Project kick-off: single-head embroidery machine

We are to design a computerized embroidery machine with one head, fifteen needles and a flat table. The customer is a firm that hires such machines to clothing shops by the week. Its units travel in vans, stand on poor floors and are run by people with an hour's training. We expect to build 300 a year, at a middle price.

What it must do:
- Sew anywhere in a field of 750 x 470 mm, at up to 1,000 stitches a minute. It may slow down for long stitches.
- Carry 3 kg of cloth and clips in its border frame.
- Change colour, jump and trim by itself, and report a broken thread. No colour change may take over 5 s.
- Take the firm's stock of DB x K5 needles, style L bobbins, and thread cones up to 55 mm across and 200 mm high.
- Let the bobbin be changed without tools and with the work still framed.

Where it must fit:
- With the frame off, at most 1,050 mm wide, 1,600 mm deep and 1,500 mm high.
- At most 1,800 mm of clear width while it sews.
- At most 160 kg, for the van's tail lift.
- Floors up to 10 mm out of level.

What it must stand:
- A person leaning on a front corner of the table with 500 N.
- A hand resting on the operator's screen with 50 N.

Power and safety:
- An ordinary 230 V socket, 600 W.
- A stop button within the operator's reach that takes power from every drive.
- Fingers kept out of drives and closing gaps wherever a hand goes in normal work.

The choice of processes and suppliers is open.

**Design reasoning**

**1. The load cases**

At 1,000 stitches a minute a stitch lasts 60 ms. With a 48 mm needle stroke and the needle's point parked 30 mm above the plate, the needle is out of the cloth for about 210 degrees, or 35 ms. The frame must move and stop in that time. A 2.5 mm stitch then needs 4 x 0.0025 / 0.035² = 8.2 m/s². The other cases are 500 N on a table corner and 50 N on the screen.

**2. Move the cloth, not the head**

A moving head would have to take the needles, their drive and a synchronised hook across the field. The needle case alone is about 5 kg. Frame, carriage and full payload together are about 6 kg, so the cloth moves and the head stands still. The price is floor space: an 850 mm frame travelling 750 mm sweeps 1,600 mm.

**3. Fifteen needles, one drive**

Fifteen driven bars would need fifteen linkages. Instead, the bars hang in an aluminium case that slides the chosen one to a single driver. At a pitch of 13.5 mm the case travels 14 x 13.5 = 189 mm.

A stepper turns a helical cam, one needle a turn. The groove rises at about 5 degrees, so it holds the case without a brake. At 45 mm/s the longest change takes 4.2 s.

Tension knobs 23 mm across do not fit a 13.5 mm pitch, so they stand in two staggered rows.

**4. Needle and hook in step**

One 400 W servo drives both ends by toothed belts, 2:1 to the upper shaft and 1:1 to the lower. The hook therefore turns twice a stitch.

An eccentric of 10 mm throw rocks a lever with arms of 35 and 84 mm: 20 x 84 / 35 = 48 mm of stroke. Allowing 30 N at the needle, the shaft needs about 30 x 0.024 = 0.7 N m. The servo gives 1.27 x 2 = 2.5 N m, which leaves room for inertia, take-up and hook. Set screws on flats keep the shafts in time; the hook itself is clamped on a plain round nose, where it is set by hand.

For a jump, a solenoid swings an acetal driver off the bar's stud.

**5. A frame drive that stays square**

A screw of 10 mm lead would turn at 2,400 rpm for 400 mm/s, where a stepper has little torque left. A belt on 20-tooth pulleys moves 100 mm a turn and needs 240 rpm.

- **Y:** moving mass is estimated at 5.7 + 2.9 + 3 = 11.6 kg, so 11.6 x 8.2 = 95 N before friction. The 3 N m motor is rated at 94 N and peaks at 180 N.
- **X:** 5.9 x 8.2 = 48 N, against 60 N rated.
- Stitches over 2.5 mm are therefore sewn slower.

Each end of the beam rides on one 61 mm block, so a pull on one side would rack it. A 12 mm cross shaft drives a belt at both ends.

**6. A body from plate and sections**

Castings would need large patterns and would still need every bore machined. At 300 a year I use a 9 mm steel deck, ground flat, on four ribs. Bed, column, arm and head are constant aluminium sections, sawn and milled, with two dowels in each joint from the head round to the hook's base.

The arm is closed, 100 x 85 mm. With 30 N at the needle it bends about 0.014 mm over 650 mm.

**7. A table that people lean on**

The operator's cut-out leaves two lobes of 25 mm MDF. At its weakest, on a slant 219 mm wide, a load at the very corner gives 500 x 227 / (219 x 25² / 6) = 5.0 MPa.

A 60 x 40 x 2 tube under each side is welded to the front leg. If it carries everything, it sees 500 x 572 / 6,440 = 44 MPa. A prop under the middle helps.

**8. Cables to a moving beam**

A loose loop would catch on the work. Both beam cables run in a drag chain lying on its side in a tray above the beam. Its radius of 75 mm is over ten diameters of the 7 mm motor cable. It needs 235 + 236 = 471 mm and has 572.

The head's cables go up inside the column and arm. The thread sensor's cable rises free to follow the case.

**Making**

- Stand: S235 tube, sawn, welded and powder coated; end caps and soles from plate.
- Brackets, thread guides and most covers: sheet, laser cut and bent, so each keeps one thickness.
- Beam and frame rails: extruded 6063, sawn to length.
- Needle case: milled 6061 with fifteen reamed bores; bars turned and ground.
- Eccentric and take-up cam: case-hardening steel, milled, hardened and ground.
- Tension discs: stamped, 9,000 a year.
- Tension knobs, tension base, take-up cover and panel: moulded ABS with draft.
- Bought: motors, rails, belts, bearings, hook, needles, panel arm, drag chain, power supply and drives.

**Assembly and service**

1. Weld and coat the stand; fit feet, ribs and deck.
2. Fit bed, column, lower shafts, hook and knives.
3. Fit Y rails, cross shaft and belts, then the Y motor, which closes the shaft's end.
4. Fit the tables, the front one with the stop button and prop already under it, then the beam and carriage.
5. Build arm, head and needle case on the bench, where screws can be reached from below. Bolt the arm to the column.
6. Fit servo and main belts; push the jockeys out to tension them.
7. Fit drag chain, tension base, thread rack, panel, control box and frame. Time the hook and sew a sample.

For service, the belt cover comes off with four screws and the frame with three. The needle bars are oiled by hand; the face plate has an oil hole before every second one.

**Check against the brief**

- Field 750 x 470 mm: not assured. The blocks touch their rubber buffers exactly at its edges, with no overrun, so any error in the stops cuts into it. The stops must stand further out, on longer rails.
- 1,000 stitches a minute with 3 kg: to be tested. At 2.5 mm stitches Y already needs slightly more than its rated force, and draws on its peak. At either end of X, 415 mm of the frame hangs past the table, so its sag under load is to be tested too.
- Colour change: 4.2 s at the set speed, to be tested. Jump, trim and thread sensing: provided, to be tested.
- Needles and bobbins: met; the bars' 1.7 mm bores take the 1.62 mm shank, and the hook is made for style L. Cones: met, with 63 mm between the nearest pins for 55 mm, and 309 mm of height for 200 mm.
- Bobbin change: no tools, but to be tested. With the frame run fully back, its front rail covers 30 mm of the hatch, which has to be tipped and drawn out forwards. That leaves 47 mm of the opening for a hand from above; the other way is from under the table.
- Size: met, about 953 x 1,435 x 1,352 mm of 1,050 x 1,600 x 1,500 mm. Width while sewing: met, 1,600 mm of 1,800 mm.
- Mass: about 140 kg by estimate, to be weighed.
- Floor 10 mm out: met; each leg can be raised 14 mm.
- 500 N on a corner: met for tube (44 MPa, S235 yields at 235) and board (5.0 MPa, such MDF breaks at about 18); the table screws' hold in the MDF, and tipping, to be tested.
- 50 N on the screen: missed. With the panel's weight and the arm at its longest reach, (50 + 14) x 390 / (33 x 5² / 6) = 182 MPa in the bracket, below S235's 235. The bought arm is rated for only 2 kg and would have to hold 64 / 9.81 = 6.5 kg. One with lockable joints, rated for at least that, must replace it before release, and the bracket be worked out again for its weight; its joints are to be tested.
- 230 V, 600 W: to be tested. The servo at full rating takes 36 x 14 = 504 W; the other motors, the electronics and the supply's losses come on top and are still to be added up.
- Stop button: it cuts the supply of every drive, but nothing brakes the shafts. On the panel's back the operator would have to reach round the screen for it, so it has a fixed place at the table's front: a yellow bracket of 3 mm steel under the edge of the right lobe, 325 mm from the middle. Its red head stands 19 mm out from the edge, in plain sight, though a thigh can press it by mistake. To be tested.
- Fingers: missed in part. The needle linkage and main belts are covered, and the Y belts guarded at the front. But the beam closes to 7 mm from the column and runs 4 mm under the head, with nothing in front of either gap, the needle and take-up levers move in the open, and the hook is bare to a hand that reaches for the bobbin. Before release, fixed covers over the beam's path must shut off both gaps, and a clear hinged shield before needles and levers and a guard round the hook must, when opened, stop the machine with the frame's motors still holding. Where the frame slides under covers and shield, their edges must give way to a hand and stop the machine too; the frame's slot and the added mass are to be worked out, and the time to a standstill tested.
- Middle price: not costed; parts and labour are to be priced for 300 a year before release.
- Van travel: not shown. With the power off nothing locks the beam and carriage, so transport locks must be added and the machine tried on the road.
- An hour's training: to be tested with new operators.

The model does not have the changes required before release yet: it still has the 2 kg panel arm on its present bracket, and it lacks the fixed covers, the hinged shield and the hook guard, with their stops and yielding edges, as well as the longer rails, the transport locks and the oil felts named below.

Two more points stay open: the needle bars have no seals, so a hirer who forgets the oil will wear them. The case must get felts that hold oil at the bars, and their wear be tested. The chain tray is a thin cantilever, and its vibration is still to be tested.

design.py (build123d, millimetres) builds the pieces and their assembly, and ends with product, the parts list, where each made piece names the folder of its shop programs. Its other words: bodies: what moves as one, the first standing still; joins: how the copies of a body hold; joints: a tree, each at 0 in the pose drawn; stops: copies that meet at the end of a range; loops: pins that close a linkage; couples: gears, screws, belts and cables; followers: pushed along until they touch; springs: their two ends; cables: drawn only; order: each copy with the way it comes from, and how far; show: about six seconds of the product at work; along: threaded on before the wire is fixed; pushed: stays until it is moved on; yearly: how many are made in a year; spec: the ratings, loads, sizes and flows of such a product; drives: what moves each axis; tools: tool points with their payload. Part 1 of 7:

FILE: design.py
"""Single-head embroidery machine: fifteen needles, flat table, 750 x 470 border frame."""

import math

from build123d import *


# Heights named _H are measured from the table top; x = y = 0 is the needle hole.
# ---- table and stand
TABLE_Z, TABLE_W, TABLE_T, BAND_T = 800, 770, 25, 2
TABLE_FRONT, TABLE_SEAM, TABLE_REAR = -567, -150, 822  # seam and rear edge
BAY_R, BAY_Y, BAY_ANGLE = 278, -608, 75  # the operator's cut-out
LEG_W, LEG_D, LEG_X, LEG_YS, TUBE_WALL = 80, 40, 325, (25, 772), 2
LEG_FOOT_Z, SOLE_T, CAP_T = 68, 12, 3
RAIL_W, RAIL_HIGH, LOW_RAIL_Z = 40, 60, 195
CROSS_L, SIDE_L = 2 * LEG_X - LEG_W, LEG_YS[1] - LEG_YS[0] - LEG_D
SIDE_X = CROSS_L / 2 + RAIL_W / 2
CAP_HOLES = [(-18, -32), (18, -32)]
STAY_X, STAY_Y, STAY_YS = (CROSS_L - RAIL_W) / 2, (-315, LEG_YS[0] + LEG_D / 2), (-280, -215, -172, -110)
HATCH_W, HATCH_FRONT, HATCH_LEDGE = 116, -108, 8  # over the bobbin
PROP_Y, PROP_D, PROP_FOOT_Z, SOCKET_L, SOCKET_PCD = -240, 30, 30, 72, 56
STOP_AT, STOP_T, STOP_W, STOP_CLIPS = (325, -47), 3, 50, [(235, -40), (235, -310), (325, -470)]  # the stop button under the table's front edge, and its cable's clips
STOP_SCREWS = [(STOP_AT[0] + s * 16, TABLE_FRONT + 27) for s in (-1, 1)]
# ---- body: base, bed, column, arm, head
BASE_W, BASE_Y, BASE_H, BASE_T, DECK_T = 490, (62, 790), -88, 49, 9
BEARER_YS, RIB_XS, RIB_W, RIB_BOLT_YS = (80, LEG_YS[1]), (-180, -72, 72, 180), 20, (145, 395, 660, 755)
RIB_BOLTS = [(x, y) for x in RIB_XS for y in RIB_BOLT_YS]
BED_W, BED_Y, BED_WALL, BED_FLOOR, BED_BOLT_YS, PLATE_T = 56, (60, 648), 8, 10, (110, 280, 400, 600), 2
BED_SCREWS = [(s * (BED_W - BED_WALL) / 2, y) for s in (-1, 1) for y in (67, 641)]
COLUMN_W, COLUMN_Y, END_WALL = 120, (650, 790), 12
COLUMN_X = (COLUMN_W - END_WALL) / 2
COLUMN_BOLTS = [(s * COLUMN_X, y) for s in (-1, 1) for y in (660, 742)]
COLUMN_SCREWS = [(s * COLUMN_X, h) for s in (-1, 1) for h in (-60, 60, 205)]
DUCT_AT, DUCT_D, HOSE_AT = (-28, 692), 32, (700, 120)  # cable way from the box up into the column
ARM_W, ARM_Y, ARM_H, ARM_WALL, ARM_ROOF, LID_T = 100, (160, 650), (140, 225), 9, 6, 1.5
ARM_BOLT_X, ARM_BOLT_HS = 38, (150, 200)
ARM_BOLTS = [(s * ARM_BOLT_X, h) for s in (-1, 1) for h in ARM_BOLT_HS]
ARM_DUCT_H, ARM_DUCT_D, LID_DUCT_AT = 161, 21, (-22, 245)
HEAD_W, HEAD_Y, HEAD_H, CHEEK_T = 124, (52, 160), (66, 229), 9
CHEEK_X = HEAD_W / 2 - CHEEK_T / 2
HEAD_SCREWS = [(s * (CHEEK_X - 0.5), y) for s in (-1, 1) for y in (118, 152)]
TOP_SWITCH_AT, SHIELD_SCREWS, SHIELD_Y, SHIELD_H, SHIELD_GAP = (100, 221), [(59, 92), (59, 122)], (25, 66), (83, 166), 44
PAN_SCREWS, PAN_T = [(s * CHEEK_X, y) for s in (-1, 1) for y in (84, 140)], 1
# two dowels in each joint between needle and hook
DOWEL, SMALL_DOWEL = (5, 16, 10), (4, 12, 8)  # diameter, length, and how far it is pressed in
ARM_DOWELS, BED_DOWELS, COLUMN_DOWELS = [(s * (ARM_W - ARM_WALL) / 2, 175) for s in (-1, 1)], [(0, 85), (0, 625)], [(-COLUMN_X, 678), (COLUMN_X, 778)]
REAR_DOWELS, SUPPORT_DOWELS, CASE_DOWEL_H = [(-COLUMN_X, -30), (COLUMN_X, 150)], [(s * (BED_W - BED_WALL) / 2, -30) for s in (-1, 1)], 194
# ---- main drive: 2:1 to the upper shaft, 1:1 to the hook
SHAFT_D, SHAFT_H, HOOK_H, SERVO_H, HEAD_SHAFT_Y = 12, 186, -28, 72, 100
BEARING_D, BEARING_W, SHOULDER_D = 28, 8, 24  # 6001
SEAT_D = BEARING_D - 0.02  # N7
BELT_PITCH, BELT_W, SMALL_TEETH, BIG_TEETH = 5, 15, 20, 40  # HTD 5M
BELT_BACK, BELT_LAND, BELT_TOOTH = 1.2, 0.6, 2
PITCH_R = SMALL_TEETH * BELT_PITCH / (2 * math.pi)
HUB_L, PULLEY_FACE, FLANGE_T = 8, 17, 1.5
BELT_MID = HUB_L + FLANGE_T + PULLEY_FACE / 2
MOTOR_PLATE_T, UPPER_BELT_Y, HOOK_BELT_Y, HOOK_BELT_W, BELT_COVER_Y = 10, 814, 827, 9, 848
TWIN_W, TWIN_HUB_L, SERVO_KEY, KEY_DEEP = 25, 12, (5, 20, 18), 3  # one pulley carries both belts; DIN 6885 key: side, length, middle from the flange
TWIN_Y = UPPER_BELT_Y - PULLEY_FACE / 2 - FLANGE_T - TWIN_HUB_L
JOCKEYS, JOCKEY_SPACERS, JOCKEY_SLOT_X, NUT_TRACK = [(36.6, 122), (33.2, 22)], (2, 12), (8, 40), 4  # upper belt of 395, hook belt of 320
TIMING_FLAT, TIMING_FLAT_L = 1, 8  # under the set screw of each hub that times needle, take-up and hook
COVER_SCREW_HS = (20, 170)
SERVO_HOLE, NEMA23_HOLE, NEMA17_HOLE = 24.75, 23.57, 15.5  # half the hole pitch of the 60 mm, NEMA 23 and NEMA 17 flanges
MITRE_MODULE, MITRE_TEETH, MITRE_FACE, MITRE_BACK = 1.5, 24, 7, 32
# ---- needle drive: eccentric, rod, lever, link, block, driver
THROW, ECCENTRIC_D, ROD_L, LINK_L, LINK_T, SIDE_PLAY = 10, 40, 74, 24, 8, 0.3
BIG_END, SMALL_END, EYE_R = (ECCENTRIC_D, 52, 7), (6, 10, LINK_T), 7.5  # ball bearing 6808, needle bearing HK0608
LEVER_AT, LEVER_ROD_R, LEVER_TIP_R = (134, 112), 35, 84
GUIDE_Y, GUIDE_D, PIVOT_D, SPINE_X = 42, 8, 8, (9, 17)
LINK_X = SPINE_X[1] + SIDE_PLAY
LEVER_X = LINK_X + LINK_T + SIDE_PLAY
ROD_X = LEVER_X + LINK_T + SIDE_PLAY
JUMP_Y, JUMP_H, JUMP_STROKE, DRIVER_SPRING_Y, LIP_GAP, FLANGE_SCREW_Y = 64, 146, 6.5, 57, 2.05, -12.3
BAR_FRONT, BRIDGE_H, RAIL_BAR_H, BAR_BOLT_HS = 30, (66, 79), (176, 205), (76, 198)
JAW_LEAD, OIL_WAY_X, OIL_WAY_D, FELT_T = 0.7, (-40, -7), 4, 6
# ---- needle case
NEEDLES, PITCH, SEWING = 15, 13.5, 12  # SEWING: the bar over the needle hole, counted from 0 at the left
NEEDLE_XS = [(k - NEEDLES // 2) * PITCH for k in range(NEEDLES)]
CASE_X, CASE_TRAVEL = -NEEDLE_XS[SEWING], (NEEDLES - 1) * PITCH
CASE_W, SIDE_T, CASE_FRONT, FACE_T, FACE_H = 238, 8, -22.8, 1.2, (47, 172)
CASE_IN, EDGE_X, WINDOW_X = CASE_W / 2 - SIDE_T, CASE_W / 2 - SIDE_T / 2, 101.5
FRAME_Y, LOWER_RAIL_H, UPPER_RAIL_H, POST_X = (-6.8, 10), (73, 80), (160, 172), 106.5
SIDE_SCREW_HS, SLOT_SCREW_H, LOWER_SCREW_XS = (100, 166), 150, (-87.75, 6.75, 87.75)
BAR_D, BAR_H, BAR_END_D, STROKE, STUD_H = 7.5, (62, 246), 5, 48, 152
VANE_TOP = JUMP_H - STUD_H + STROKE + 3  # the driver's vane faces the jump solenoid over the whole stroke
FOOT_H, FOOT_DROP, FOOT_T, FOOT_W, FOOT_Y, CLAMP_H, CLAMP_EYE_H, WASHER_T = 19, 17.5, 1, 11.5, 7.5, (61, 69), 56, 2
CLAMP_NECK = (5, -4, -1)  # diameter, from, to
NEEDLE_L, NEEDLE_SHANK, NEEDLE_IN = 38, 1.62, 6  # system DB x K5
FOOT_EYE_H, STUD_FLAT, CUSHION_T, BAR_SPRING_D = LOWER_RAIL_H[1] + WASHER_T + FOOT_DROP, 5, 3, 9.4
GUIDE_HS, FACE_SCREW_H, COVER_SCREW_H = (53, 149, 163, 262), 106, 190
CASE_RAIL_H, CASE_RAIL_L, CASE_BLOCK_X = 184, 280, 24
CASE_OVERRUN, BLOCK_SCREW_SINK = 1, 1  # from the first or last needle on to the stop; of the slide plate's screw heads below its face
CASE_REACH = CASE_TRAVEL / 2 + CASE_OVERRUN
TOP_BAR_Y, TOP_BAR_H, TOP_SCREW_YS = (17.2, 45), (249, 259), (27, 38)
MIDDLE_EYE_OUT, CHECK_ROD_AT, CHECK_ROD_D, CHECK_ROD_L, HOLDING_AT, HOLDING_D = 24, (2, 6.5), 5, 214, (104, 4), 4  # on the guides: up, and out of the face plate
# ---- thread wiper and keeper
WIPER_AT, WIPER_H, WIPER_T, WIPER_SWING, WIPER_REST, WIPER_ARC = (-83, 68), 23.5, 1, 25, 19, 27
WIPER_HUB_L, WIPER_SCREW_R, WIPER_SHELF_H, WIPER_MOUNT_R, WIPER_BRACKET_SCREWS = 9, 6.5, 38, 11, [(71, 74), (96, 74)]
KEEPER_Y, KEEPER_T, KEEPER_W, TAPE_T = (14, 25), 1.5, 204, 2
TAPE_H = WIPER_H + WIPER_T + 0.05
# ---- take-up
TAKE_UP_AT, TAKE_UP_R, TAKE_UP_RISE, TAKE_UP_T, FORK_DROP, FORK_L = (22, 226), 80, 20, 2, 28, 25
LEVER_STOP_AT, LEVER_BUFFER_D, SPRING_HOLE_Y = (-12.8, 247.5), 9, 20.15
TAKE_UP_XS = [x - PITCH / 2 for x in NEEDLE_XS]
ROCKER_AT, ROCKER_T, ROCKER_SWING, NOSE_D, NOSE_OUT, NOSE_LEAD = (135, 218), 5, 11, 7, 22, 1
ROLLER_AT, ROLLER_D, CAM_D, CAM_X, CAM_FALL, CAM_LOW = (90, 200), 8, 72, (-36, -24), 150, 290
# ---- colour change
COLOUR_AT, COLOUR_CAM_D, COLOUR_CAM_X, COLOUR_GROOVE, COLOUR_MOTOR_X, HEAD_PLATE_T = (76, 254), 56, (-1, 27), (4.15, 5.5), 44, 3
COLOUR_PIN_XS = [x + PITCH / 2 for x in NEEDLE_XS[1:]]
COLOUR_SCREW_YS, COLOUR_SENSOR_Y, HOOD_SCREWS = (70, 102), 102, [(-20, 140), (20, 140)]
POT_X, POT_HUB_L, POT_SCREWS = -25, 8, [(-36, 95), (-36, 106)]  # the potentiometer that reads the needle's number
# ---- tension base, in its own plane: x across, y up the slope, z out of the face
TENSION_W, TENSION_L, TENSION_D, TENSION_AT, TENSION_LEAN, WALL = 254, 177, 16, (-24, 273), 16, 2.5
KNOB_SPOTS = [(x, 130 if k % 2 else 100) for k, x in enumerate(NEEDLE_XS)]
WHEEL_SPOTS = [(x, 48 if k % 2 else 18) for k, x in enumerate(NEEDLE_XS)]
TENSION_SCREW_YS, TOP_GUIDE_Y, HOLDER_Y, HOLDER_X, PILOT_LAMP = (9, 113), 148, 168, 101.25, (108, 76)
SENSOR_BOARD, SENSOR_SCREWS, SENSOR_BOARD_Z = (216, 54, 33), [(-103, 54), (103, 54), (-54, 11), (54, 11)], -12.5
DISC_D, DISC_BORE, DISC_T, SEAT_T, KNOB_D, KNOB_SEAT, POST_BOSS, WHEEL_D = 17, 5.9, 0.6, 4, 23, 10, 9, 22
DISC_FLAT, DISC_DISH, SPIGOT, LOCK_NUT_Z, RIM_X, RIM_HIGH, SIDE_SLOT = 12, 0.8, (5.7, 3), 11.5, (120.5, 123.5), 3, (-112, 76)
# ---- thread rack
RACK_X, RACK_YS, RACK_BAR_T, RACK_TOP_H, RACK_COLLAR_H = 197, (390, 560), 10, 548, 372
RACK_H = ARM_H[1]
RACK_TUBE_D, RACK_ROD_D, RACK_ROD_L, FRONT_BAR_H, FRONT_BAR_T = 16, 12, 290, 536, 8
PRE_XS = [(k - NEEDLES // 2) * 25 for k in range(NEEDLES)]
SPOOL_SPOTS = [(x + shift, y) for y, shift in ((420, -15), (475, 15), (530, -15)) for x in range(-150, 151, 75)]
SPOOL_PLATE_T = 4
LID_X = ARM_W / 2 - ARM_WALL / 2
# ---- frame drive
X_TRAVEL, Y_TRAVEL, X_NOW, Y_NOW = 750, 470, 249, 105  # _NOW: the frame's middle, from the needle
OPENING, FRAME_W, FRAME_H = (X_TRAVEL + 20, Y_TRAVEL + 25), 40, (1, 10)
FRAME_SCREW_OUT, CORNER_SCREWS, HOLDER_XS = 31, (0, -24), (-110, 0, 110)
BEAM_L, BEAM_Y, BEAM_FRONT, BEAM_WALL_Y, BEAM_FLOOR_H, BEAM_TOP_H = 946, Y_NOW + 337, -10, (64, 70), (3, 9), 60
X_RAIL_Y, X_RAIL_L, X_BLOCK_X, X_BELT_Y, X_PULLEY_X, X_PULLEY_H = 23, 850, 30, 50, 440, 31.5
BEAM_SCREW_XS, MOTOR_COVER_SCREW_XS, CAP_SCREWS, HOSE_IN = (-440, -170, 100, 370), (400, 440), [(5, 6), (67, 40)], (135, 40)
MOTOR_COVER_X = (386, BEAM_L / 2 + 3)
CARRIAGE_T, CLAMP_PITCH, CLAMP_T, RISER_MID, RISER_L, RISER_SCREW = 2.5, 19, 3, 35, 50, 19
Y_RAIL_X, Y_RAIL_L, Y_BELT_X, Y_SHAFT_Y, Y_SHAFT_H, Y_IDLER_Y = 225, 530, 190, 720, -55, 80
Y_RAIL_Y = BEAM_Y + RISER_MID - Y_NOW
Y_BEARING_X, Y_MOTOR_X, POST_T, Y_SENSOR = 155, 244, 12, (203, Y_RAIL_Y - Y_TRAVEL / 2)
BEARING_EAR, MOTOR_EAR, IDLER_EARS, IDLER_POST_X, FLAT_X, FLAT_DEEP, BUFFER_T = 26, 37, (24, 41), 172, 168, 0.5, 2
RAIL_PINS = [(-Y_RAIL_X - 9.5, Y_RAIL_Y + s * 240) for s in (-1, 1)]  # the left rail is pushed against these; the beam lines up the right one
BELT_GUARD_X, BELT_GUARD_W, BELT_GUARD_SCREWS = 160, 170, [(-65, 72), (65, 72)]
MINI_H, MINI_BLOCK_L, MINI_HOLES, MINI_PITCH = 16, 42, (10, 12.5), 40  # miniature profile rail 15
HEAVY_H, HEAVY_BLOCK_L, HEAVY_HOLES, HEAVY_PITCH = 28, 61, (13, 13), 60  # profile rail 15
# ---- drag chain for the beam's two cables: it lies on its side in a tray on the column, above the beam
CHAIN_IN, CHAIN_OUT, CHAIN_R, CHAIN_PITCH, CHAIN_LINKS = (15, 20), (19, 31), 75, 26, 22  # sections: across, upright
CHAIN_END_L, CHAIN_HOLE = 26, 5.5  # an end bracket's length, and half the pitch of its holes
TRAY_T, TRAY_H, TRAY_FLOOR_Y, TRAY_WALL_Y, TRAY_LIP, TRAY_GAP = 2, (75, 157), (480, 835), (398, 788), (14, 20), 3  # lip: length, degrees down
TRAY_SCREWS = [(y, h) for y in (670, 765) for h in (116, 146)]
TOW_Y, TOW_W, TOW_H, TOW_ARM_H, TOW_SCREW_HS, TOW_SHIFT = 130, 36, (26, 98), (52, 72), (36, 53), 1.5
TOW_GAP = 1
TRAY_X = COLUMN_W / 2 + TRAY_T
TOW_X = TRAY_X + CHAIN_OUT[0] + 2 * CHAIN_R + TOW_GAP
TOW_SCREWS = [(TOW_X + 22, h) for h in TOW_SCREW_HS]
CHAIN_YS = (BEAM_Y - Y_NOW + TOW_Y, BEAM_Y + TOW_Y)  # the first pin, in the middle of the travel, and the last
CHAIN_AT = (TRAY_X + CHAIN_OUT[0] / 2 + CHAIN_R, (sum(CHAIN_YS) + CHAIN_LINKS * CHAIN_PITCH - math.pi * CHAIN_R) / 2, TRAY_H[0] + CHAIN_OUT[1] / 2)  # the bend's centre
CHAIN_SCREWS = [(CHAIN_YS[0] - CHAIN_END_L / 2, CHAIN_AT[2] + s * CHAIN_HOLE) for s in (-1, 1)]
MOTOR_LEAD, SWITCH_LEAD, LEAD_H, LEAD_R = (7, 0), (3, 4.6), 88, 28  # each cable's diameter and its place under a tie; their height in the chain, and their fixed bends
TIE_W, TIE_T, TIE_BRIDGE, TIE_SLOT = 3.6, 1.2, (-2, 4), (5, 3.5)
END_TIE_YS, FEED_TIE_YS, TOW_TIE_XS = (408, 418), (408, 590), (TOW_X + 19, TOW_X + 29)
TRAY_TIES = [(y, LEAD_H, -1) for y in END_TIE_YS] + [(y, LEAD_H + 2 * LEAD_R, 1) for y in FEED_TIE_YS]  # 1 where the switch's cable lies on top
# ---- hook and trimmer
SUPPORT_Y, SUPPORT_BOLTS, DECK_H, KNIFE_T, FIXED_T = (-22, 24, 60), [(-24, -50), (24, -50)], -8, 1.5, 1.2
PLATE_SCREWS, FINGER_SCREWS = [(s * 24, y) for s in (-1, 1) for y in (-5, 53)], [(-24, -16), (24, -16)]
KNIFE_AT, KNIFE_PIN, CRANK_AT, CRANK_R, FIXED_SCREWS = (-12, 32), (-1.5, 35), (13, 200), 4, [(15.5, 47), (15.5, 54)]
KNIFE_SEAT_Y, PRESSURE_SCREW, CRANK_POST_D, CRANK_JOURNAL_D, STEADY_W, STEADY_T, KNIFE_SENSOR = 43, (15.5, 29), 10, 13, 22, 5, (17.6, 211, -50)
HOOK_BORE, HOOK_SCREW_Y, PICKER_AT, PICKER_X, PICKER_PUSH_H, PICKER_STROKE = 7.24, 18, (-13, -69), -20, -77, 8
BOBBIN_Y, PRONG_X, PICKER_SWING = -7.5, 6.5, math.degrees(math.atan2(PICKER_STROKE, PICKER_AT[1] - PICKER_PUSH_H))
HOOK_TIMING = 202  # main shaft degrees: the needle has risen 2.2, and the hook's point passes 1.2 above its eye
# ---- operator's panel and its arm
PANEL_ARM_Y, TURRET_X, TURRET_H, ELBOW, WRIST, WRIST_X = 190, 146, 256, (150, 296), (228, 378), 268
PANEL_W, PANEL_L, PANEL_H, PANEL_YAW, SHELL_D, BEZEL_D, VESA = 165, 240, 402, -9, 14, 8, 75
PANEL_SCREWS = [(s * 72, t * 109) for s in (-1, 1) for t in (-1, 1)]
VESA_SCREWS, BRACKET_YS = [(s * VESA / 2, t * VESA / 2 - 24) for s in (-1, 1) for t in (-1, 1)], (178, 202)
# ---- control box
BOX_Y, BOX_D, BOX_T, BOX_HIGH, BOX_TOP_H = 540, 300, 1.5, 90, BASE_H - BASE_T - RAIL_HIGH
BOX_FLOOR_H = BOX_TOP_H - BOX_HIGH + BOX_T
BOX_SCREW_YS, BOX_LIP_XS, GROMMET_AT, RELAY_AT = (BOX_Y - 100, BOX_Y + 100), (-200, 200), (-22, 655), (-70, 580)
SUPPLY_AT, SERVO_DRIVE_AT, STEP_DRIVE_ATS, BOARD_AT = (-195, 520), (-55, 465), [(68, 465), (190, 465)], (130, 615)
BOARD_SIZE, BOARD_HOLES, BOARD_T = (180, 110), [(s * u, t * v) for u, v in ((84, 49), (30, 36)) for s in (-1, 1) for t in (-1, 1)], 1.6
REAR_PLUGS = ("colour", "lamp", "trimmer", "jump", "picker", "colour switch", "x switch", "y switch", "panel", "stop", "threads")
FRONT_PLUGS = ("coil", "servo", "y drive", "x drive", "fan")
PLUGS = {**{name: (14.5 * (k - 5), 46) for k, name in enumerate(REAR_PLUGS)}, **{name: (28 * (k - 2), -46) for k, name in enumerate(FRONT_PLUGS)}, "supply": (-82, -25), "switched": (-82, 25),
         "wiper": (83, 20), "knife switch": (83, 2), "needle number": (83, -22)}
SENSOR_PLUG, LAMP_PLUG = (0, 0), (0, -6.5)
LAMP_AT, LAMP_SIZE, LAMP_SCREW_X, GUARD_H, GUARD_SCREW_XS = (78, 46), (44, 24), 17, 38, (22, 36)
LAMP_DROP, LAMP_LEAD_H = (114, 80), 120  # the lamp's lead passes over the beam, and comes down before its foremost place, round the guard's corner

X, Y, Z = Vector(1, 0, 0), Vector(0, 1, 0), Vector(0, 0, 1)
CUT = Mode.SUBTRACT
TIGHT, RUNNING = 0.03, 0.03  # ground shafting keeps its size, so the reamer makes these fits
THREAD_PITCH = {2.5: 0.45, 3: 0.5, 4: 0.7, 5: 0.8, 6: 1, 8: 1.25, 10: 1.5, 12: 1.75}
SWITCH_PITCH = 1  # proximity switches are M8 x 1, IEC 60947-5-2
CLEARANCE = {2.5: 2.9, 3: 3.4, 4: 4.5, 5: 5.5, 6: 6.6, 8: 9, 10: 11, 12: 13.5}
HOLE_CHART = {"cut": True, "holes": []}  # every machined hole is listed here for the shop; without "cut" a piece comes out as its blank


def polar(centre, r, degrees):
    return centre[0] + r * math.cos(math.radians(degrees)), centre[1] + r * math.sin(math.radians(degrees))


def bearing_to(a, b):
    return math.degrees(math.atan2(b[1] - a[1], b[0] - a[0]))


def knee(a, ra, b, rb, side):
    """Where a link of length ra from a meets one of length rb from b."""
    d = math.dist(a, b)
    return polar(a, ra, bearing_to(a, b) + side * math.degrees(math.acos((ra * ra + d * d - rb * rb) / (2 * ra * d))))


# The needle drive at top dead centre, and the take-up at the top of its swing, as (y, h)
HEAD_SHAFT_AT = (HEAD_SHAFT_Y, SHAFT_H)
ROD_PIN = knee(LEVER_AT, LEVER_ROD_R, HEAD_SHAFT_AT, ROD_L - THROW, 1)
ECCENTRIC_AT = polar(HEAD_SHAFT_AT, THROW, bearing_to(ROD_PIN, HEAD_SHAFT_AT))
LEVER_TIP = polar(LEVER_AT, LEVER_TIP_R, bearing_to(LEVER_AT, ROD_PIN))
BLOCK_PIN = (GUIDE_Y, LEVER_TIP[1] + math.sqrt(LINK_L**2 - (LEVER_TIP[0] - GUIDE_Y) ** 2))
NOSE_AT, TAKE_UP_EYE = polar(TAKE_UP_AT, NOSE_OUT, -FORK_DROP), polar((0, 0), TAKE_UP_R, 180 - TAKE_UP_RISE)
CRANK_PIN = polar(CRANK_AT, CRANK_R, bearing_to(KNIFE_PIN, CRANK_AT))  # the knife is parked at dead centre


# ---------------------------------------------------------------- features
def outline(*points):
    """A closed sketch through corners (u, v), or (u, v, radius) where they are rounded."""
    corners, edges = [], []
    for a, p, b in zip(points[-1:] + points[:-1], points, points[1:] + points[:1]):
        here = Vector(p[:2])
        back, on = (Vector(a[:2]) - here).normalized(), (Vector(b[:2]) - here).normalized()
        half, r = math.radians(back.get_angle(on)) / 2, p[2] if len(p) > 2 else 0
        corners.append((here + back * (r / math.tan(half)), here + (back + on).normalized() * (r / math.sin(half) - r) if r else None, here + on * (r / math.tan(half))))
    for (start, middle, end), following in zip(corners, corners[1:] + corners[:1]):
        if middle is not None:
            edges.append(Edge.make_three_point_arc(start, middle, end))
        if (following[0] - end).length > 1e-6:
            edges.append(Edge.make_line(end, following[0]))
    return Face(Wire(edges))


def oblong(u0, u1, v0, v1, r=0):
    return outline((u0, v0, r), (u1, v0, r), (u1, v1, r), (u0, v1, r))


def disc(d, at=(0, 0)):
    return Face(Wire.make_circle(d / 2, Plane((*at, 0))))


def hexagon(across):
    return outline(*[polar((0, 0), across / math.sqrt(3), 60 * k) for k in range(6)])


def dogbone(a, ra, b, rb):
    """Two circles and their common tangents."""
    way, lean = bearing_to(a, b), math.degrees(math.acos((ra - rb) / math.dist(a, b)))
    p, q, r, s = polar(a, ra, way + lean), polar(a, ra, way - lean), polar(b, rb, way - lean), polar(b, rb, way + lean)
    return Face(Wire([Edge.make_three_point_arc(p, polar(a, ra, way + 180), q), Edge.make_line(q, r), Edge.make_three_point_arc(r, polar(b, rb, way), s), Edge.make_line(s, p)]))


def tangent_bearing(a, ra, b, rb, side):
    """Where a common tangent touches both circles: on the left of a to b for side 1."""
    return bearing_to(a, b) + side * math.degrees(math.acos((ra - rb) / math.dist(a, b)))


def hull(circles):
    """A band round circles (centre, radius), listed anticlockwise."""
    pairs = list(zip(circles, circles[1:] + circles[:1]))
    bearings, edges = [tangent_bearing(*a, *b, -1) for a, b in pairs], []
    for k, (a, b) in enumerate(pairs):
        on, off = bearings[k - 1], bearings[k]
        edges += [Edge.make_three_point_arc(polar(*a, on), polar(*a, on + (off - on) % 360 / 2), polar(*a, off)), Edge.make_line(polar(*a, off), polar(*b, off))]
    return Face(Wire(edges))


def folded(t, r, *points):
    """The section of a sheet t thick whose middle runs through points, bent to the inside radius r (or a point's own)."""
    sides = [[], []]
    for k, p in enumerate(points):
        ways = [(Vector(b[:2]) - Vector(a[:2])).normalized() for a, b in zip(points[max(k - 1, 0):k + 1], points[max(k - 1, 0) + 1:k + 2])]
        normal = Z.cross(ways[0] + ways[-1]).normalized()
        turn, inside = ways[0].cross(ways[-1]).Z, p[2] if len(p) > 2 else r
        for side, sign in zip(sides, (1, -1)):
            q = Vector(p[:2]) + normal * (sign * t / 2 / normal.dot(Z.cross(ways[0])))
            side.append((q.X, q.Y, 0 if abs(turn) < 1e-9 else inside + t * (turn * sign < 0)))
    return outline(*sides[0], *sides[1][::-1])


def pad(sketch, axis, start, end, mode=Mode.ADD, taper=0):
    """Extrudes sketches drawn in (y, z), (x, z) or (x, y) along that axis; with taper they narrow toward the end."""
    plane = {"x": Plane.YZ.offset(start), "y": Plane.XZ.offset(-start), "z": Plane.XY.offset(start)}[axis]
    way = {"x": X, "y": Y, "z": Z}[axis] * (1 if end > start else -1)
    faces = [plane * face for face in (sketch if isinstance(sketch, list) else [sketch])]
    extrude([face if face.normal_at().dot(way) > 0 else -face for face in faces], amount=abs(end - start), dir=way, taper=taper, mode=mode)


def turned(*steps, mode=Mode.ADD):
    """Revolves a section given as (diameter, z) about the z axis."""
    revolve(Plane.XZ * outline(*[(s[0] / 2, *s[1:]) for s in steps]), Axis.Z, mode=mode)


def pin_steps(d, z0, z1, lead=0.5):
    return (0, z0), (d - 2 * lead, z0), (d, z0 + lead), (d, z1 - lead), (d - 2 * lead, z1), (0, z1)


def aim(at, way, turn=0):
    """A place whose z axis points along way."""
    return Location(Plane(at, x_dir=Y if abs(Vector(way).X) > 0.9 else X, z_dir=way)) * Location((0, 0, 0), (0, 0, turn))


def hole(kind, d, spots, way, depth, steps, **more):
    HOLE_CHART["holes"] += [dict(kind=kind, d=d, at=tuple(Vector(s)), way=tuple(way), depth=depth, **more) for s in spots]
    if HOLE_CHART["cut"]:
        tool = Solid.revolve(Plane.XZ * outline((0, 0), *[(w / 2, z) for w, z in steps]), 360, Axis.Z)
        add([tool.moved(aim(s, way)) for s in spots], mode=CUT)


def drilled(d, spots, way, depth, blind=False):
    hole("drill", d, spots, way, depth, [(d, 0), (d, depth), (0, depth + 0.3 * d * blind)], blind=blind)


def cleared(m, spots, way, depth):
    drilled(CLEARANCE[m], spots, way, depth)


def countersunk(m, spots, way, depth, below=0):
    """For an ISO 10642 screw, whose head lies flush or so far below the face."""
    d, top = CLEARANCE[m], 2.24 * m + 2 * below
    hole("drill", d, spots, way, depth, [(top, 0), (d, (top - d) / 2), (d, depth), (0, depth)], blind=False, sink=top)


def reamed(d, spots, way, depth, blind=False):
    """H7, with a lead-in chamfer; a blind one has the pilot's run-out below."""
    end = [(d - 0.2, depth), (d - 0.2, depth + 0.5), (0, depth + 0.5 + 0.3 * (d - 0.2))] if blind else [(0, depth)]
    hole("ream", d, spots, way, depth, [(d + 0.6, 0), (d, 0.3), (d, depth), *end], blind=blind, sink=d + 0.6)


def tapped(m, spots, way, depth, blind=True, pitch=None):
    """Metric, coarse unless a pitch is given; a blind one has the tap drill's run-out below."""
    pitch = pitch or THREAD_PITCH[m]
    core, run = round(m - pitch, 2 if m < 3 else 1), 2 * pitch
    end = [(core, depth), (core, depth + run), (0, depth + run + 0.3 * core)] if blind else [(0, depth)]
    hole("tap", m, spots, way, depth, [(m, 0), (m, depth), *end], blind=blind, core=core, run=run, pitch=pitch)


def dowelled(dowel, spots, way):
    """The holes that dowels are pressed into."""
    reamed(dowel[0] - TIGHT, spots, way, dowel[2], True)


def located(dowel, spots, way, through=0):
    """The holes that slip over them."""
    reamed(dowel[0], spots, way, through or dowel[1] - dowel[2] + 1, not through)


def bored(d, spots, way, depth, blind=True):
    """A seat for a bearing or a spigot: milled under size, then bored H7, with a lead-in chamfer."""
    hole("bore", d, spots, way, depth, [(d + 0.8, 0), (d, 0.4), (d, depth), (0, depth)], blind=blind)
    if not HOLE_CHART["cut"]:
        add([Solid.make_cylinder(d / 2 - 0.2, depth).moved(aim(s, way)) for s in spots], mode=CUT)


def engraved(lines, way):
    """Ticks from a to b, as the laser marks them."""
    HOLE_CHART["holes"] += [dict(kind="tick", at=a, to=b) for a, b in lines]
    if HOLE_CHART["cut"]:
        strokes = [Plane(a, x_dir=Vector(b) - Vector(a), z_dir=way) * oblong(0, math.dist(a, b), -0.1, 0.1) for a, b in lines]
        extrude(strokes, amount=0.3, dir=way, mode=CUT)


def square(a, b=None):
    return [(s * a, t * (b or a)) for s in (-1, 1) for t in (-1, 1)]


def row(length, pitch):
    """The holes of a rail, about its middle."""
    n = int((length - 12) // pitch) + 1
    n -= n % 2 * (length == CASE_RAIL_L)  # none in the middle, where the guide shaft passes
    return [(k - (n - 1) / 2) * pitch for k in range(n)]


def on_slope(x, along, out):
    """A point of the tension base's plane, in the case."""
    return Vector(x, *polar(polar(TENSION_AT, along, 90 - TENSION_LEAN), out, 180 - TENSION_LEAN))


SLOPE_OUT = on_slope(0, 0, 1) - on_slope(0, 0, 0)
TABLE_SCREWS = [(s * LEG_X + u, y + v * out) for s in (-1, 1) for y, out in zip(LEG_YS, (1, -1)) for u, v in CAP_HOLES]
STAY_SCREWS = [(s * STAY_X, y) for s in (-1, 1) for y in STAY_YS]
SOCKET_SCREWS = [polar((0, PROP_Y), SOCKET_PCD / 2, 90 + 120 * k) for k in range(3)]
Y_RAIL_SCREWS = [(s * Y_RAIL_X, Y_RAIL_Y + v) for s in (-1, 1) for v in row(Y_RAIL_L, HEAVY_PITCH)]
Y_STOPS = [(u, Y_RAIL_Y + v) for u, v in square(Y_RAIL_X, (Y_TRAVEL + HEAVY_BLOCK_L) / 2 + 4 + BUFFER_T)]
POST_SCREWS = [(u, Y_SHAFT_Y + v) for u, v in square(Y_BEARING_X, BEARING_EAR)] + [(Y_MOTOR_X - POST_T / 2, Y_SHAFT_Y + s * MOTOR_EAR) for s in (-1, 1)]
IDLER_SCREWS = [(s * IDLER_POST_X, Y_IDLER_Y + v) for s in (-1, 1) for v in IDLER_EARS]
GUARD_FIXINGS = [(s * BELT_GUARD_X + u, y) for s in (-1, 1) for u, y in BELT_GUARD_SCREWS]
TRIM_SCREWS = [(CRANK_AT[0], CRANK_AT[1] + s * NEMA17_HOLE * math.sqrt(2)) for s in (-1, 1)]
STEADY_SCREWS = [(s * (BED_W - BED_WALL) / 2, CRANK_AT[1]) for s in (-1, 1)]
X_STOP_X, CASE_STOP_X = (X_TRAVEL + MINI_BLOCK_L) / 2 + X_BLOCK_X + 3 + BUFFER_T, CASE_REACH + MINI_BLOCK_L / 2 + CASE_BLOCK_X + 2
X_BLOCK_SCREWS = [(s * X_BLOCK_X + u, X_RAIL_Y + v) for s in (-1, 1) for u, v in square(*MINI_HOLES)]
CASE_BLOCK_SCREWS = [(s * CASE_BLOCK_X + u, CASE_RAIL_H + v) for s in (-1, 1) for u, v in square(*MINI_HOLES)]
CARRIAGE_H, RISER_H = BEAM_FLOOR_H[1] + MINI_H, BASE_H + HEAVY_H
BELT_IN, BELT_OUT = PITCH_R - BELT_LAND - BELT_TOOTH, PITCH_R + BELT_BACK  # tooth tips and back of a run, from the pulley's axis
BELT_BLOCK_T = CARRIAGE_H - X_PULLEY_H + BELT_IN
BOX_UNIT_SCREWS = ([(SUPPLY_AT[0] + u, SUPPLY_AT[1] + v) for u, v in square(25, 75)]
                   + [(x, y + s * 56) for x, y in (SERVO_DRIVE_AT, *STEP_DRIVE_ATS) for s in (-1, 1)] + [(RELAY_AT[0], RELAY_AT[1] + s * 30) for s in (-1, 1)])


# ---------------------------------------------------------------- stand and table
def box_tube(w, h, length):
    """Lies along z, about its middle."""
    pad(oblong(-w / 2, w / 2, -h / 2, h / 2, 2 * TUBE_WALL), "z", -length / 2, length / 2)
    pad(oblong(TUBE_WALL - w / 2, w / 2 - TUBE_WALL, TUBE_WALL - h / 2, h / 2 - TUBE_WALL, TUBE_WALL), "z", -length / 2, length / 2, CUT)


LEG_L = TABLE_Z - TABLE_T - CAP_T - LEG_FOOT_Z - SOLE_T


def make_leg():
    with BuildPart() as p:
        box_tube(LEG_W, LEG_D, LEG_L)
    return p.part


def make_cross_rail():
    with BuildPart() as p:
        box_tube(RAIL_W, RAIL_HIGH, CROSS_L)
        drilled(5, [(0, -RAIL_HIGH / 2, 0)], Y, TUBE_WALL)  # vent for welding
    return p.part


def make_bearer():
    with BuildPart() as p:
        box_tube(RAIL_W, RAIL_HIGH, CROSS_L)
        drilled(10, [(0, RAIL_HIGH / 2, x) for x in RIB_XS], -Y, TUBE_WALL)
        drilled(16, [(0, -RAIL_HIGH / 2, x) for x in RIB_XS], Y, TUBE_WALL)  # lets the bolt's head in
    return p.part


def make_side_rail():
    with BuildPart() as p:
        box_tube(RAIL_W, RAIL_HIGH, SIDE_L)
        drilled(4.1, [(0, -RAIL_HIGH / 2, sum(LEG_YS) / 2 - y) for y in BOX_SCREW_YS], Y, TUBE_WALL)  # for the control box
    return p.part


def make_leg_sole():
    with BuildPart() as p:
        pad(oblong(-LEG_W / 2, LEG_W / 2, -LEG_D / 2, LEG_D / 2, 2 * TUBE_WALL), "z", 0, SOLE_T)
        tapped(12, [(0, 0, SOLE_T)], -Z, SOLE_T, False)
    return p.part


def make_leg_cap():
    with BuildPart() as p:
        pad(oblong(-LEG_W / 2, LEG_W / 2, -42, LEG_D / 2, 4), "z", 0, CAP_T)
        pad([disc(5.5, at) for at in CAP_HOLES] + [disc(6)], "z", 0, CAP_T, CUT)
    return p.part


def table_edge(inset):
    """The front table's rim, from the left end of the seam round to the right."""
    x, y, r = TABLE_W / 2 - inset, TABLE_FRONT + inset, BAY_R + inset
    peak = BAY_Y + r / math.cos(math.radians(BAY_ANGLE))
    lobe = (peak - y) / math.tan(math.radians(BAY_ANGLE))
    return (-x, TABLE_SEAM, 0), (-x, y, 35 - inset), (-lobe, y, 30 - inset), (0, peak, r), (lobe, y, 30 - inset), (x, y, 35 - inset), (x, TABLE_SEAM, 0)


def make_front_table():
    with BuildPart() as p:
        pad(outline(*table_edge(BAND_T)), "z", -TABLE_T, 0)
        drilled(3.5, [(x, y, -TABLE_T) for x, y in STAY_SCREWS + SOCKET_SCREWS + STOP_SCREWS if y < TABLE_SEAM], Z, 19, True)
    return p.part


def make_front_band():
    with BuildPart() as p:
        pad(folded(BAND_T, 0, *[(x, y, max(r - BAND_T / 2, 0)) for x, y, r in table_edge(BAND_T / 2)]), "z", -TABLE_T, 0)
    return p.part


def make_stop_bracket():
    """Holds the stop button under the table's front edge, beside the operator"""
    t, (x, h), w = STOP_T, STOP_AT, STOP_W / 2
    front, top, low = TABLE_FRONT + t / 2, -TABLE_T - t / 2, STOP_AT[1] - 18
    with BuildPart() as p:
        pad(folded(t, t, (TABLE_FRONT + 40, top), (front, top), (front, low)), "x", x - w, x + w)
        pad(outline((x - w, low, 8), (x + w, low, 8), (x + w, 0), (x - w, 0)), "y", TABLE_FRONT - 1, TABLE_FRONT + 41, Mode.INTERSECT)
        pad(disc(16.2, (x, h)), "y", TABLE_FRONT - 1, TABLE_FRONT + t + 1, CUT)
        pad([disc(CLEARANCE[5], at) for at in STOP_SCREWS], "z", -TABLE_T - t, -TABLE_T, CUT)
    return p.part


def make_main_table():
    half, slot, notch = TABLE_W / 2 - BAND_T, BED_W / 2 + 1, COLUMN_W / 2 + 8
    hatch = (HATCH_W / 2 - HATCH_LEDGE, SUPPORT_Y[0] - HATCH_LEDGE)
    with BuildPart() as p:
        side = [(half, TABLE_SEAM), (half, TABLE_REAR), (notch, TABLE_REAR), (notch, COLUMN_Y[0] - 6, 6), (slot, COLUMN_Y[0] - 6), (slot, hatch[1]),
                (hatch[0], hatch[1], 8), (hatch[0], HATCH_FRONT + HATCH_LEDGE, 8)]
        pad(outline(*side, *[(-c[0], *c[1:]) for c in side[::-1]]), "z", -TABLE_T, 0)  # open round the bed and the column, and for a hand before the hook
        pad(oblong(-HATCH_W / 2, HATCH_W / 2, HATCH_FRONT, SUPPORT_Y[0], 6), "z", -PLATE_T, 0, CUT)
        reach = (Y_TRAVEL + RISER_L) / 2 + 10
        pad([oblong(s * Y_RAIL_X - 7, s * Y_RAIL_X + 7, Y_RAIL_Y - reach, Y_RAIL_Y + reach, 7) for s in (-1, 1)], "z", -TABLE_T, 0, CUT)  # for the risers
        drilled(3.5, [(x, y, -TABLE_T) for x, y in STAY_SCREWS + TABLE_SCREWS if y > TABLE_SEAM], Z, 19, True)
    return p.part


def make_side_band():
    with BuildPart() as p:
        pad(oblong(TABLE_SEAM, TABLE_REAR, -TABLE_T, 0), "x", -BAND_T / 2, BAND_T / 2)
    return p.part


def make_bobbin_hatch():
    """Lies flush in the table, and is lifted out by its finger hole"""
    with BuildPart() as p:
        pad(oblong(0.4 - HATCH_W / 2, HATCH_W / 2 - 0.4, HATCH_FRONT + 0.4, SUPPORT_Y[0] - 0.4, 6), "z", -PLATE_T, 0)
        pad(disc(18, (0, HATCH_FRONT + 24)), "z", -PLATE_T, 0, CUT)
    return p.part


STAY_MID = sum(STAY_Y) / 2


def make_table_stay():
    """Welded along the inside of a front leg; it carries both tables across their seam"""
    with BuildPart() as p:
        box_tube(RAIL_W, RAIL_HIGH, STAY_Y[1] - STAY_Y[0])
        cleared(5, [(0, RAIL_HIGH / 2, STAY_MID - y) for y in STAY_YS], -Y, TUBE_WALL)
        drilled(12, [(0, -RAIL_HIGH / 2, STAY_MID - y) for y in STAY_YS], Y, TUBE_WALL)  # lets the screw's head in
    return p.part


def make_prop_socket():
    with BuildPart() as p:
        turned((PROP_D + 0.2, -SOCKET_L + 0.5), (PROP_D + 1.2, -SOCKET_L), (39, -SOCKET_L), (40, -SOCKET_L + 0.5), (40, -5), (70, -5), (70, 0), (22, 0), (22, -30), (PROP_D + 0.2, -30))
        cleared(5, [(x, y - PROP_Y, 0) for x, y in SOCKET_SCREWS], -Z, 5)
        tapped(4, [(0, 20, -55)], -Y, 6, False)
    return p.part


PROP_L = TABLE_Z - TABLE_T - 30 - PROP_FOOT_Z


def make_prop_tube():
    with BuildPart() as p:
        turned((PROP_D - 3, 0), (PROP_D, 0), (PROP_D, PROP_L), (PROP_D - 3, PROP_L))
    return p.part


# ---------------------------------------------------------------- body
def make_base():
    """Ground flat on both faces"""
    x = sum(RIB_XS[2:]) / 2
    windows = [oblong(s * x - 38, s * x + 38, y0, y1, 14) for s in (-1, 1) for y0, y1 in ((160, 375), (415, 635))]
    with BuildPart() as p:
        pad(oblong(-BASE_W / 2, BASE_W / 2, *BASE_Y, 12), "z", BASE_H - DECK_T, BASE_H)
        pad(windows + [disc(60, CRANK_AT), disc(DUCT_D + 0.3, DUCT_AT)], "z", BASE_H - DECK_T, BASE_H, CUT)
        cleared(8, [(x, y, BASE_H) for x, y in RIB_BOLTS + COLUMN_BOLTS + [(0, y) for y in BED_BOLT_YS]], -Z, DECK_T)
        reamed(DOWEL[0] - TIGHT, [(x, y, BASE_H) for x, y in BED_DOWELS + COLUMN_DOWELS], -Z, DECK_T)
        reamed(SMALL_DOWEL[0] - TIGHT, [(x, y, BASE_H) for x, y in RAIL_PINS], -Z, DECK_T)
        tapped(4, [(x, y, BASE_H) for x, y in Y_RAIL_SCREWS + GUARD_FIXINGS], -Z, DECK_T, False)
        tapped(5, [(x, y, BASE_H) for x, y in POST_SCREWS + IDLER_SCREWS], -Z, DECK_T, False)
        tapped(8, [(*Y_SENSOR, BASE_H)], -Z, DECK_T, False, SWITCH_PITCH)
        reamed(8 - TIGHT, [(x, y, BASE_H) for x, y in Y_STOPS], -Z, DECK_T)
    return p.part


def make_base_rib():
    with BuildPart() as p:
        pad(oblong(-RIB_W / 2, RIB_W / 2, BASE_H - BASE_T, BASE_H - DECK_T), "y", *BASE_Y)
        tapped(8, [(0, y, BASE_H - BASE_T) for y in BEARER_YS], Z, 18)
        tapped(8, [(0, y, BASE_H - DECK_T) for y in RIB_BOLT_YS], -Z, 14)
    return p.part


def channel(w, web, tip, *inside):
    """A U section from the back of its web to the tips of its legs; inside: the right leg's inner corners, from the tip down."""
    side = [(w / 2, web, 2), (w / 2, tip, 0.5), *inside]
    return outline(*side, *[(-c[0], *c[1:]) for c in side[::-1]])


def make_bed():
    inner = BED_W / 2 - BED_WALL
    with BuildPart() as p:
        pad(channel(BED_W, BASE_H, -PLATE_T, (inner, -PLATE_T, 0.5), (inner, BASE_H + BED_FLOOR, 1.5)), "y", *BED_Y)
        bored(22, [(*CRANK_AT, BASE_H)], Z, 3)  # NEMA 17 spigot
        drilled(10, [(*CRANK_AT, BASE_H)], Z, BED_FLOOR)
        cleared(3, [(x, y, BASE_H) for x, y in TRIM_SCREWS], Z, BED_FLOOR)
        tapped(8, [(0, y, BASE_H) for y in BED_BOLT_YS], Z, BED_FLOOR, False)
        located(DOWEL, [(x, y, BASE_H) for x, y in BED_DOWELS], Z, BED_FLOOR)
        tapped(3, [(x, y, -PLATE_T) for x, y in BED_SCREWS], -Z, 8)
        tapped(4, [(x, BED_Y[0], h) for x, h in SUPPORT_BOLTS], Y, 12)
        dowelled(SMALL_DOWEL, [(x, BED_Y[0], h) for x, h in SUPPORT_DOWELS], Y)
        pad(oblong(-BED_W, BED_W, CRANK_AT[1] - STEADY_W / 2 - 1, CRANK_AT[1] + STEADY_W / 2 + 1), "z", DECK_H - STEADY_T, 0, CUT)  # for the knife crank's steady
        tapped(3, [(x, y, DECK_H - STEADY_T) for x, y in STEADY_SCREWS], -Z, 7)
        tapped(8, [(BED_W / 2, *KNIFE_SENSOR[1:])], -X, BED_WALL, False, SWITCH_PITCH)
        drilled(8, [(-BED_W / 2, CRANK_AT[1] + 3, CRANK_H[0] + 7)], X, BED_WALL)  # lets the key in to the crank's set screw
    return p.part


def make_bed_cover():
    with BuildPart() as p:
        pad(oblong(-BED_W / 2, BED_W / 2, BED_Y[0] + 0.3, BED_Y[1], 1), "z", -PLATE_T, 0)
        countersunk(3, [(x, y, 0) for x, y in BED_SCREWS], -Z, PLATE_T)
    return p.part


def make_column():
    """Open to the rear, where the motor plate closes it"""
    (front, rear), inner = COLUMN_Y, COLUMN_W / 2 - END_WALL
    with BuildPart() as p:
        pad(channel(COLUMN_W, front, rear, (inner, rear, 0.5), (inner, front + END_WALL, 2)), "z", BASE_H, ARM_H[1])
        pad(disc(SHOULDER_D, (0, HOOK_H)), "y", front, front + END_WALL, CUT)
        bored(SEAT_D, [(0, front, HOOK_H)], Y, BEARING_W)
        drilled(16, [(0, front, SHAFT_H)], Y, END_WALL)
        drilled(ARM_DUCT_D, [(0, front, ARM_DUCT_H)], Y, END_WALL)
        cleared(8, [(x, front, h) for x, h in ARM_BOLTS], Y, END_WALL)
        tapped(5, [(x, rear, h) for x, h in COLUMN_SCREWS], -Y, 12)
        tapped(8, [(x, y, BASE_H) for x, y in COLUMN_BOLTS], Z, 14)
        tapped(5, [(x, y, ARM_H[1]) for x, y in LID_SCREWS], -Z, 12)
        located(DOWEL, [(x, y, BASE_H) for x, y in COLUMN_DOWELS], Z)
        located(DOWEL, [(x, front, h) for x, h in ARM_DOWELS], Y)
        dowelled(DOWEL, [(x, rear, h) for x, h in REAR_DOWELS], -Y)
        for s in (-1, 1):
            drilled(16, [(s * COLUMN_W / 2, Y_SHAFT_Y, Y_SHAFT_H)], X * -s, END_WALL)
        drilled(18, [(COLUMN_W / 2, *HOSE_AT)], -X, END_WALL)  # for the beam's hose
        tapped(5, [(COLUMN_W / 2, *at) for at in TRAY_SCREWS], -X, END_WALL, False)
    return p.part


LID_SCREWS = [(s * COLUMN_X, y) for s in (-1, 1) for y in (680, 760)]
RACK_BOLTS, BRACKET_BOLTS = [(s * LID_X, y) for s in (-1, 1) for y in RACK_YS], [(s * LID_X, y) for s in (-1, 1) for y in BRACKET_YS]

def make_arm():
    """A closed section; four beads run along the inside and take the bolts at both ends"""
    (low, top), (lower, upper), inner, bead = ARM_H, ARM_BOLT_HS, ARM_W / 2 - ARM_WALL, ARM_BOLT_X - 7
    side = [(inner, top - ARM_ROOF, 2), (inner, upper + 7, 2), (bead, upper + 7, 5), (bead, upper - 7, 5), (inner, upper - 7, 2), (inner, lower + 7, 2), (bead, lower + 7, 5), (bead, low + ARM_WALL, 2)]
    with BuildPart() as p:
        pad(oblong(-ARM_W / 2, ARM_W / 2, low, top, 2), "y", *ARM_Y)
        pad(outline(*side, *[(-c[0], *c[1:]) for c in side[::-1]]), "y", *ARM_Y, CUT)
        pad(disc(26, LID_DUCT_AT), "z", top - ARM_ROOF, top, CUT)
        for y, way in zip(ARM_Y, (Y, -Y)):
            tapped(8, [(x, y, h) for x, h in ARM_BOLTS], way, 17)
            dowelled(DOWEL, [(x, y, h) for x, h in ARM_DOWELS], way)
        tapped(5, [(x, y, top) for x, y in RACK_BOLTS + BRACKET_BOLTS], -Z, 12)
    return p.part


def make_arm_lid():
    """Covers the column behind the arm"""
    with BuildPart() as p:
        pad(oblong(-COLUMN_W / 2, COLUMN_W / 2, COLUMN_Y[0], COLUMN_Y[1] - 0.5, 2), "z", 0, LID_T)
        pad([disc(CLEARANCE[5], at) for at in LID_SCREWS], "z", 0, LID_T, CUT)
    return p.part


def make_head():
    """Two cheeks and a back wall"""
    (front, back), w = HEAD_Y, HEAD_W / 2
    with BuildPart() as p:
        pad(channel(HEAD_W, back, front, (w - CHEEK_T, front, 0.5), (w - CHEEK_T, back - END_WALL, 3)), "z", *HEAD_H)
        pad(disc(SHOULDER_D, HEAD_SHAFT_AT), "x", -w, w, CUT)
        pad(disc(SHOULDER_D, (0, SHAFT_H)), "y", back - END_WALL, back, CUT)
        for s in (-1, 1):
            bored(SEAT_D, [(s * w, *HEAD_SHAFT_AT)], X * -s, BEARING_W)
            reamed(PIVOT_D - TIGHT, [(s * w, *at) for at in (LEVER_AT, ROCKER_AT)], X * -s, CHEEK_T)
        bored(SEAT_D, [(0, back, SHAFT_H)], -Y, BEARING_W)
        cleared(8, [(x, back, h) for x, h in ARM_BOLTS], -Y, END_WALL)
        tapped(8, [(-w, JUMP_Y, JUMP_H)], X, CHEEK_T, False)
        tapped(5, [(s * CHEEK_X, front, h) for s in (-1, 1) for h in BAR_BOLT_HS], Y, 12)
        tapped(4, [(x, y, HEAD_H[1]) for x, y in HEAD_SCREWS], -Z, 9)
        tapped(3, [(x, y, HEAD_H[0]) for x, y in PAN_SCREWS], Z, 6)
        tapped(8, [(w, *TOP_SWITCH_AT)], -X, CHEEK_T, False, SWITCH_PITCH)
        tapped(4, [(-w, *at) for at in WIPER_BRACKET_SCREWS], X, CHEEK_T, False)
        located(DOWEL, [(x, back, h) for x, h in ARM_DOWELS], -Y)
        for s in (-1, 1):
            tapped(3, [(s * w, *at) for at in SHIELD_SCREWS], X * -s, 6.2)
    return p.part


def head_shield(side):
    """Keeps fingers from the needle drive: beside it, and before it when the case stands at one end"""
    x, (front, back), (low, high) = side * (HEAD_W + PAN_T) / 2, SHIELD_Y, SHIELD_H
    with BuildPart() as p:
        pad(folded(PAN_T, PAN_T, (side * SHIELD_GAP / 2, front), (x, front), (x, back)), "z", low, high)
        pad(oblong(HEAD_Y[0], back + 5, SHIELD_SCREWS[1][1] + 7, high + 5, 2), "x", x - PAN_T, x + PAN_T, CUT)
        pad([disc(CLEARANCE[3], at) for at in SHIELD_SCREWS], "x", x - PAN_T, x + PAN_T, CUT)
    return p.part


def make_left_shield():
    return head_shield(-1)


def make_right_shield():
    return head_shield(1)


def make_head_pan():
    """Shuts the head from below: keeps fingers from the gears and oil from the cloth"""
    with BuildPart() as p:
        pad(oblong(-HEAD_W / 2, HEAD_W / 2, HEAD_Y[0] + 1, HEAD_Y[1], 2), "z", 0, PAN_T)
        pad([disc(CLEARANCE[3], at) for at in PAN_SCREWS], "z", 0, PAN_T, CUT)
    return p.part


# ---------------------------------------------------------------- main drive
PLATE_X, PLATE_H = COLUMN_W / 2, (BASE_H + 2, ARM_H[1])
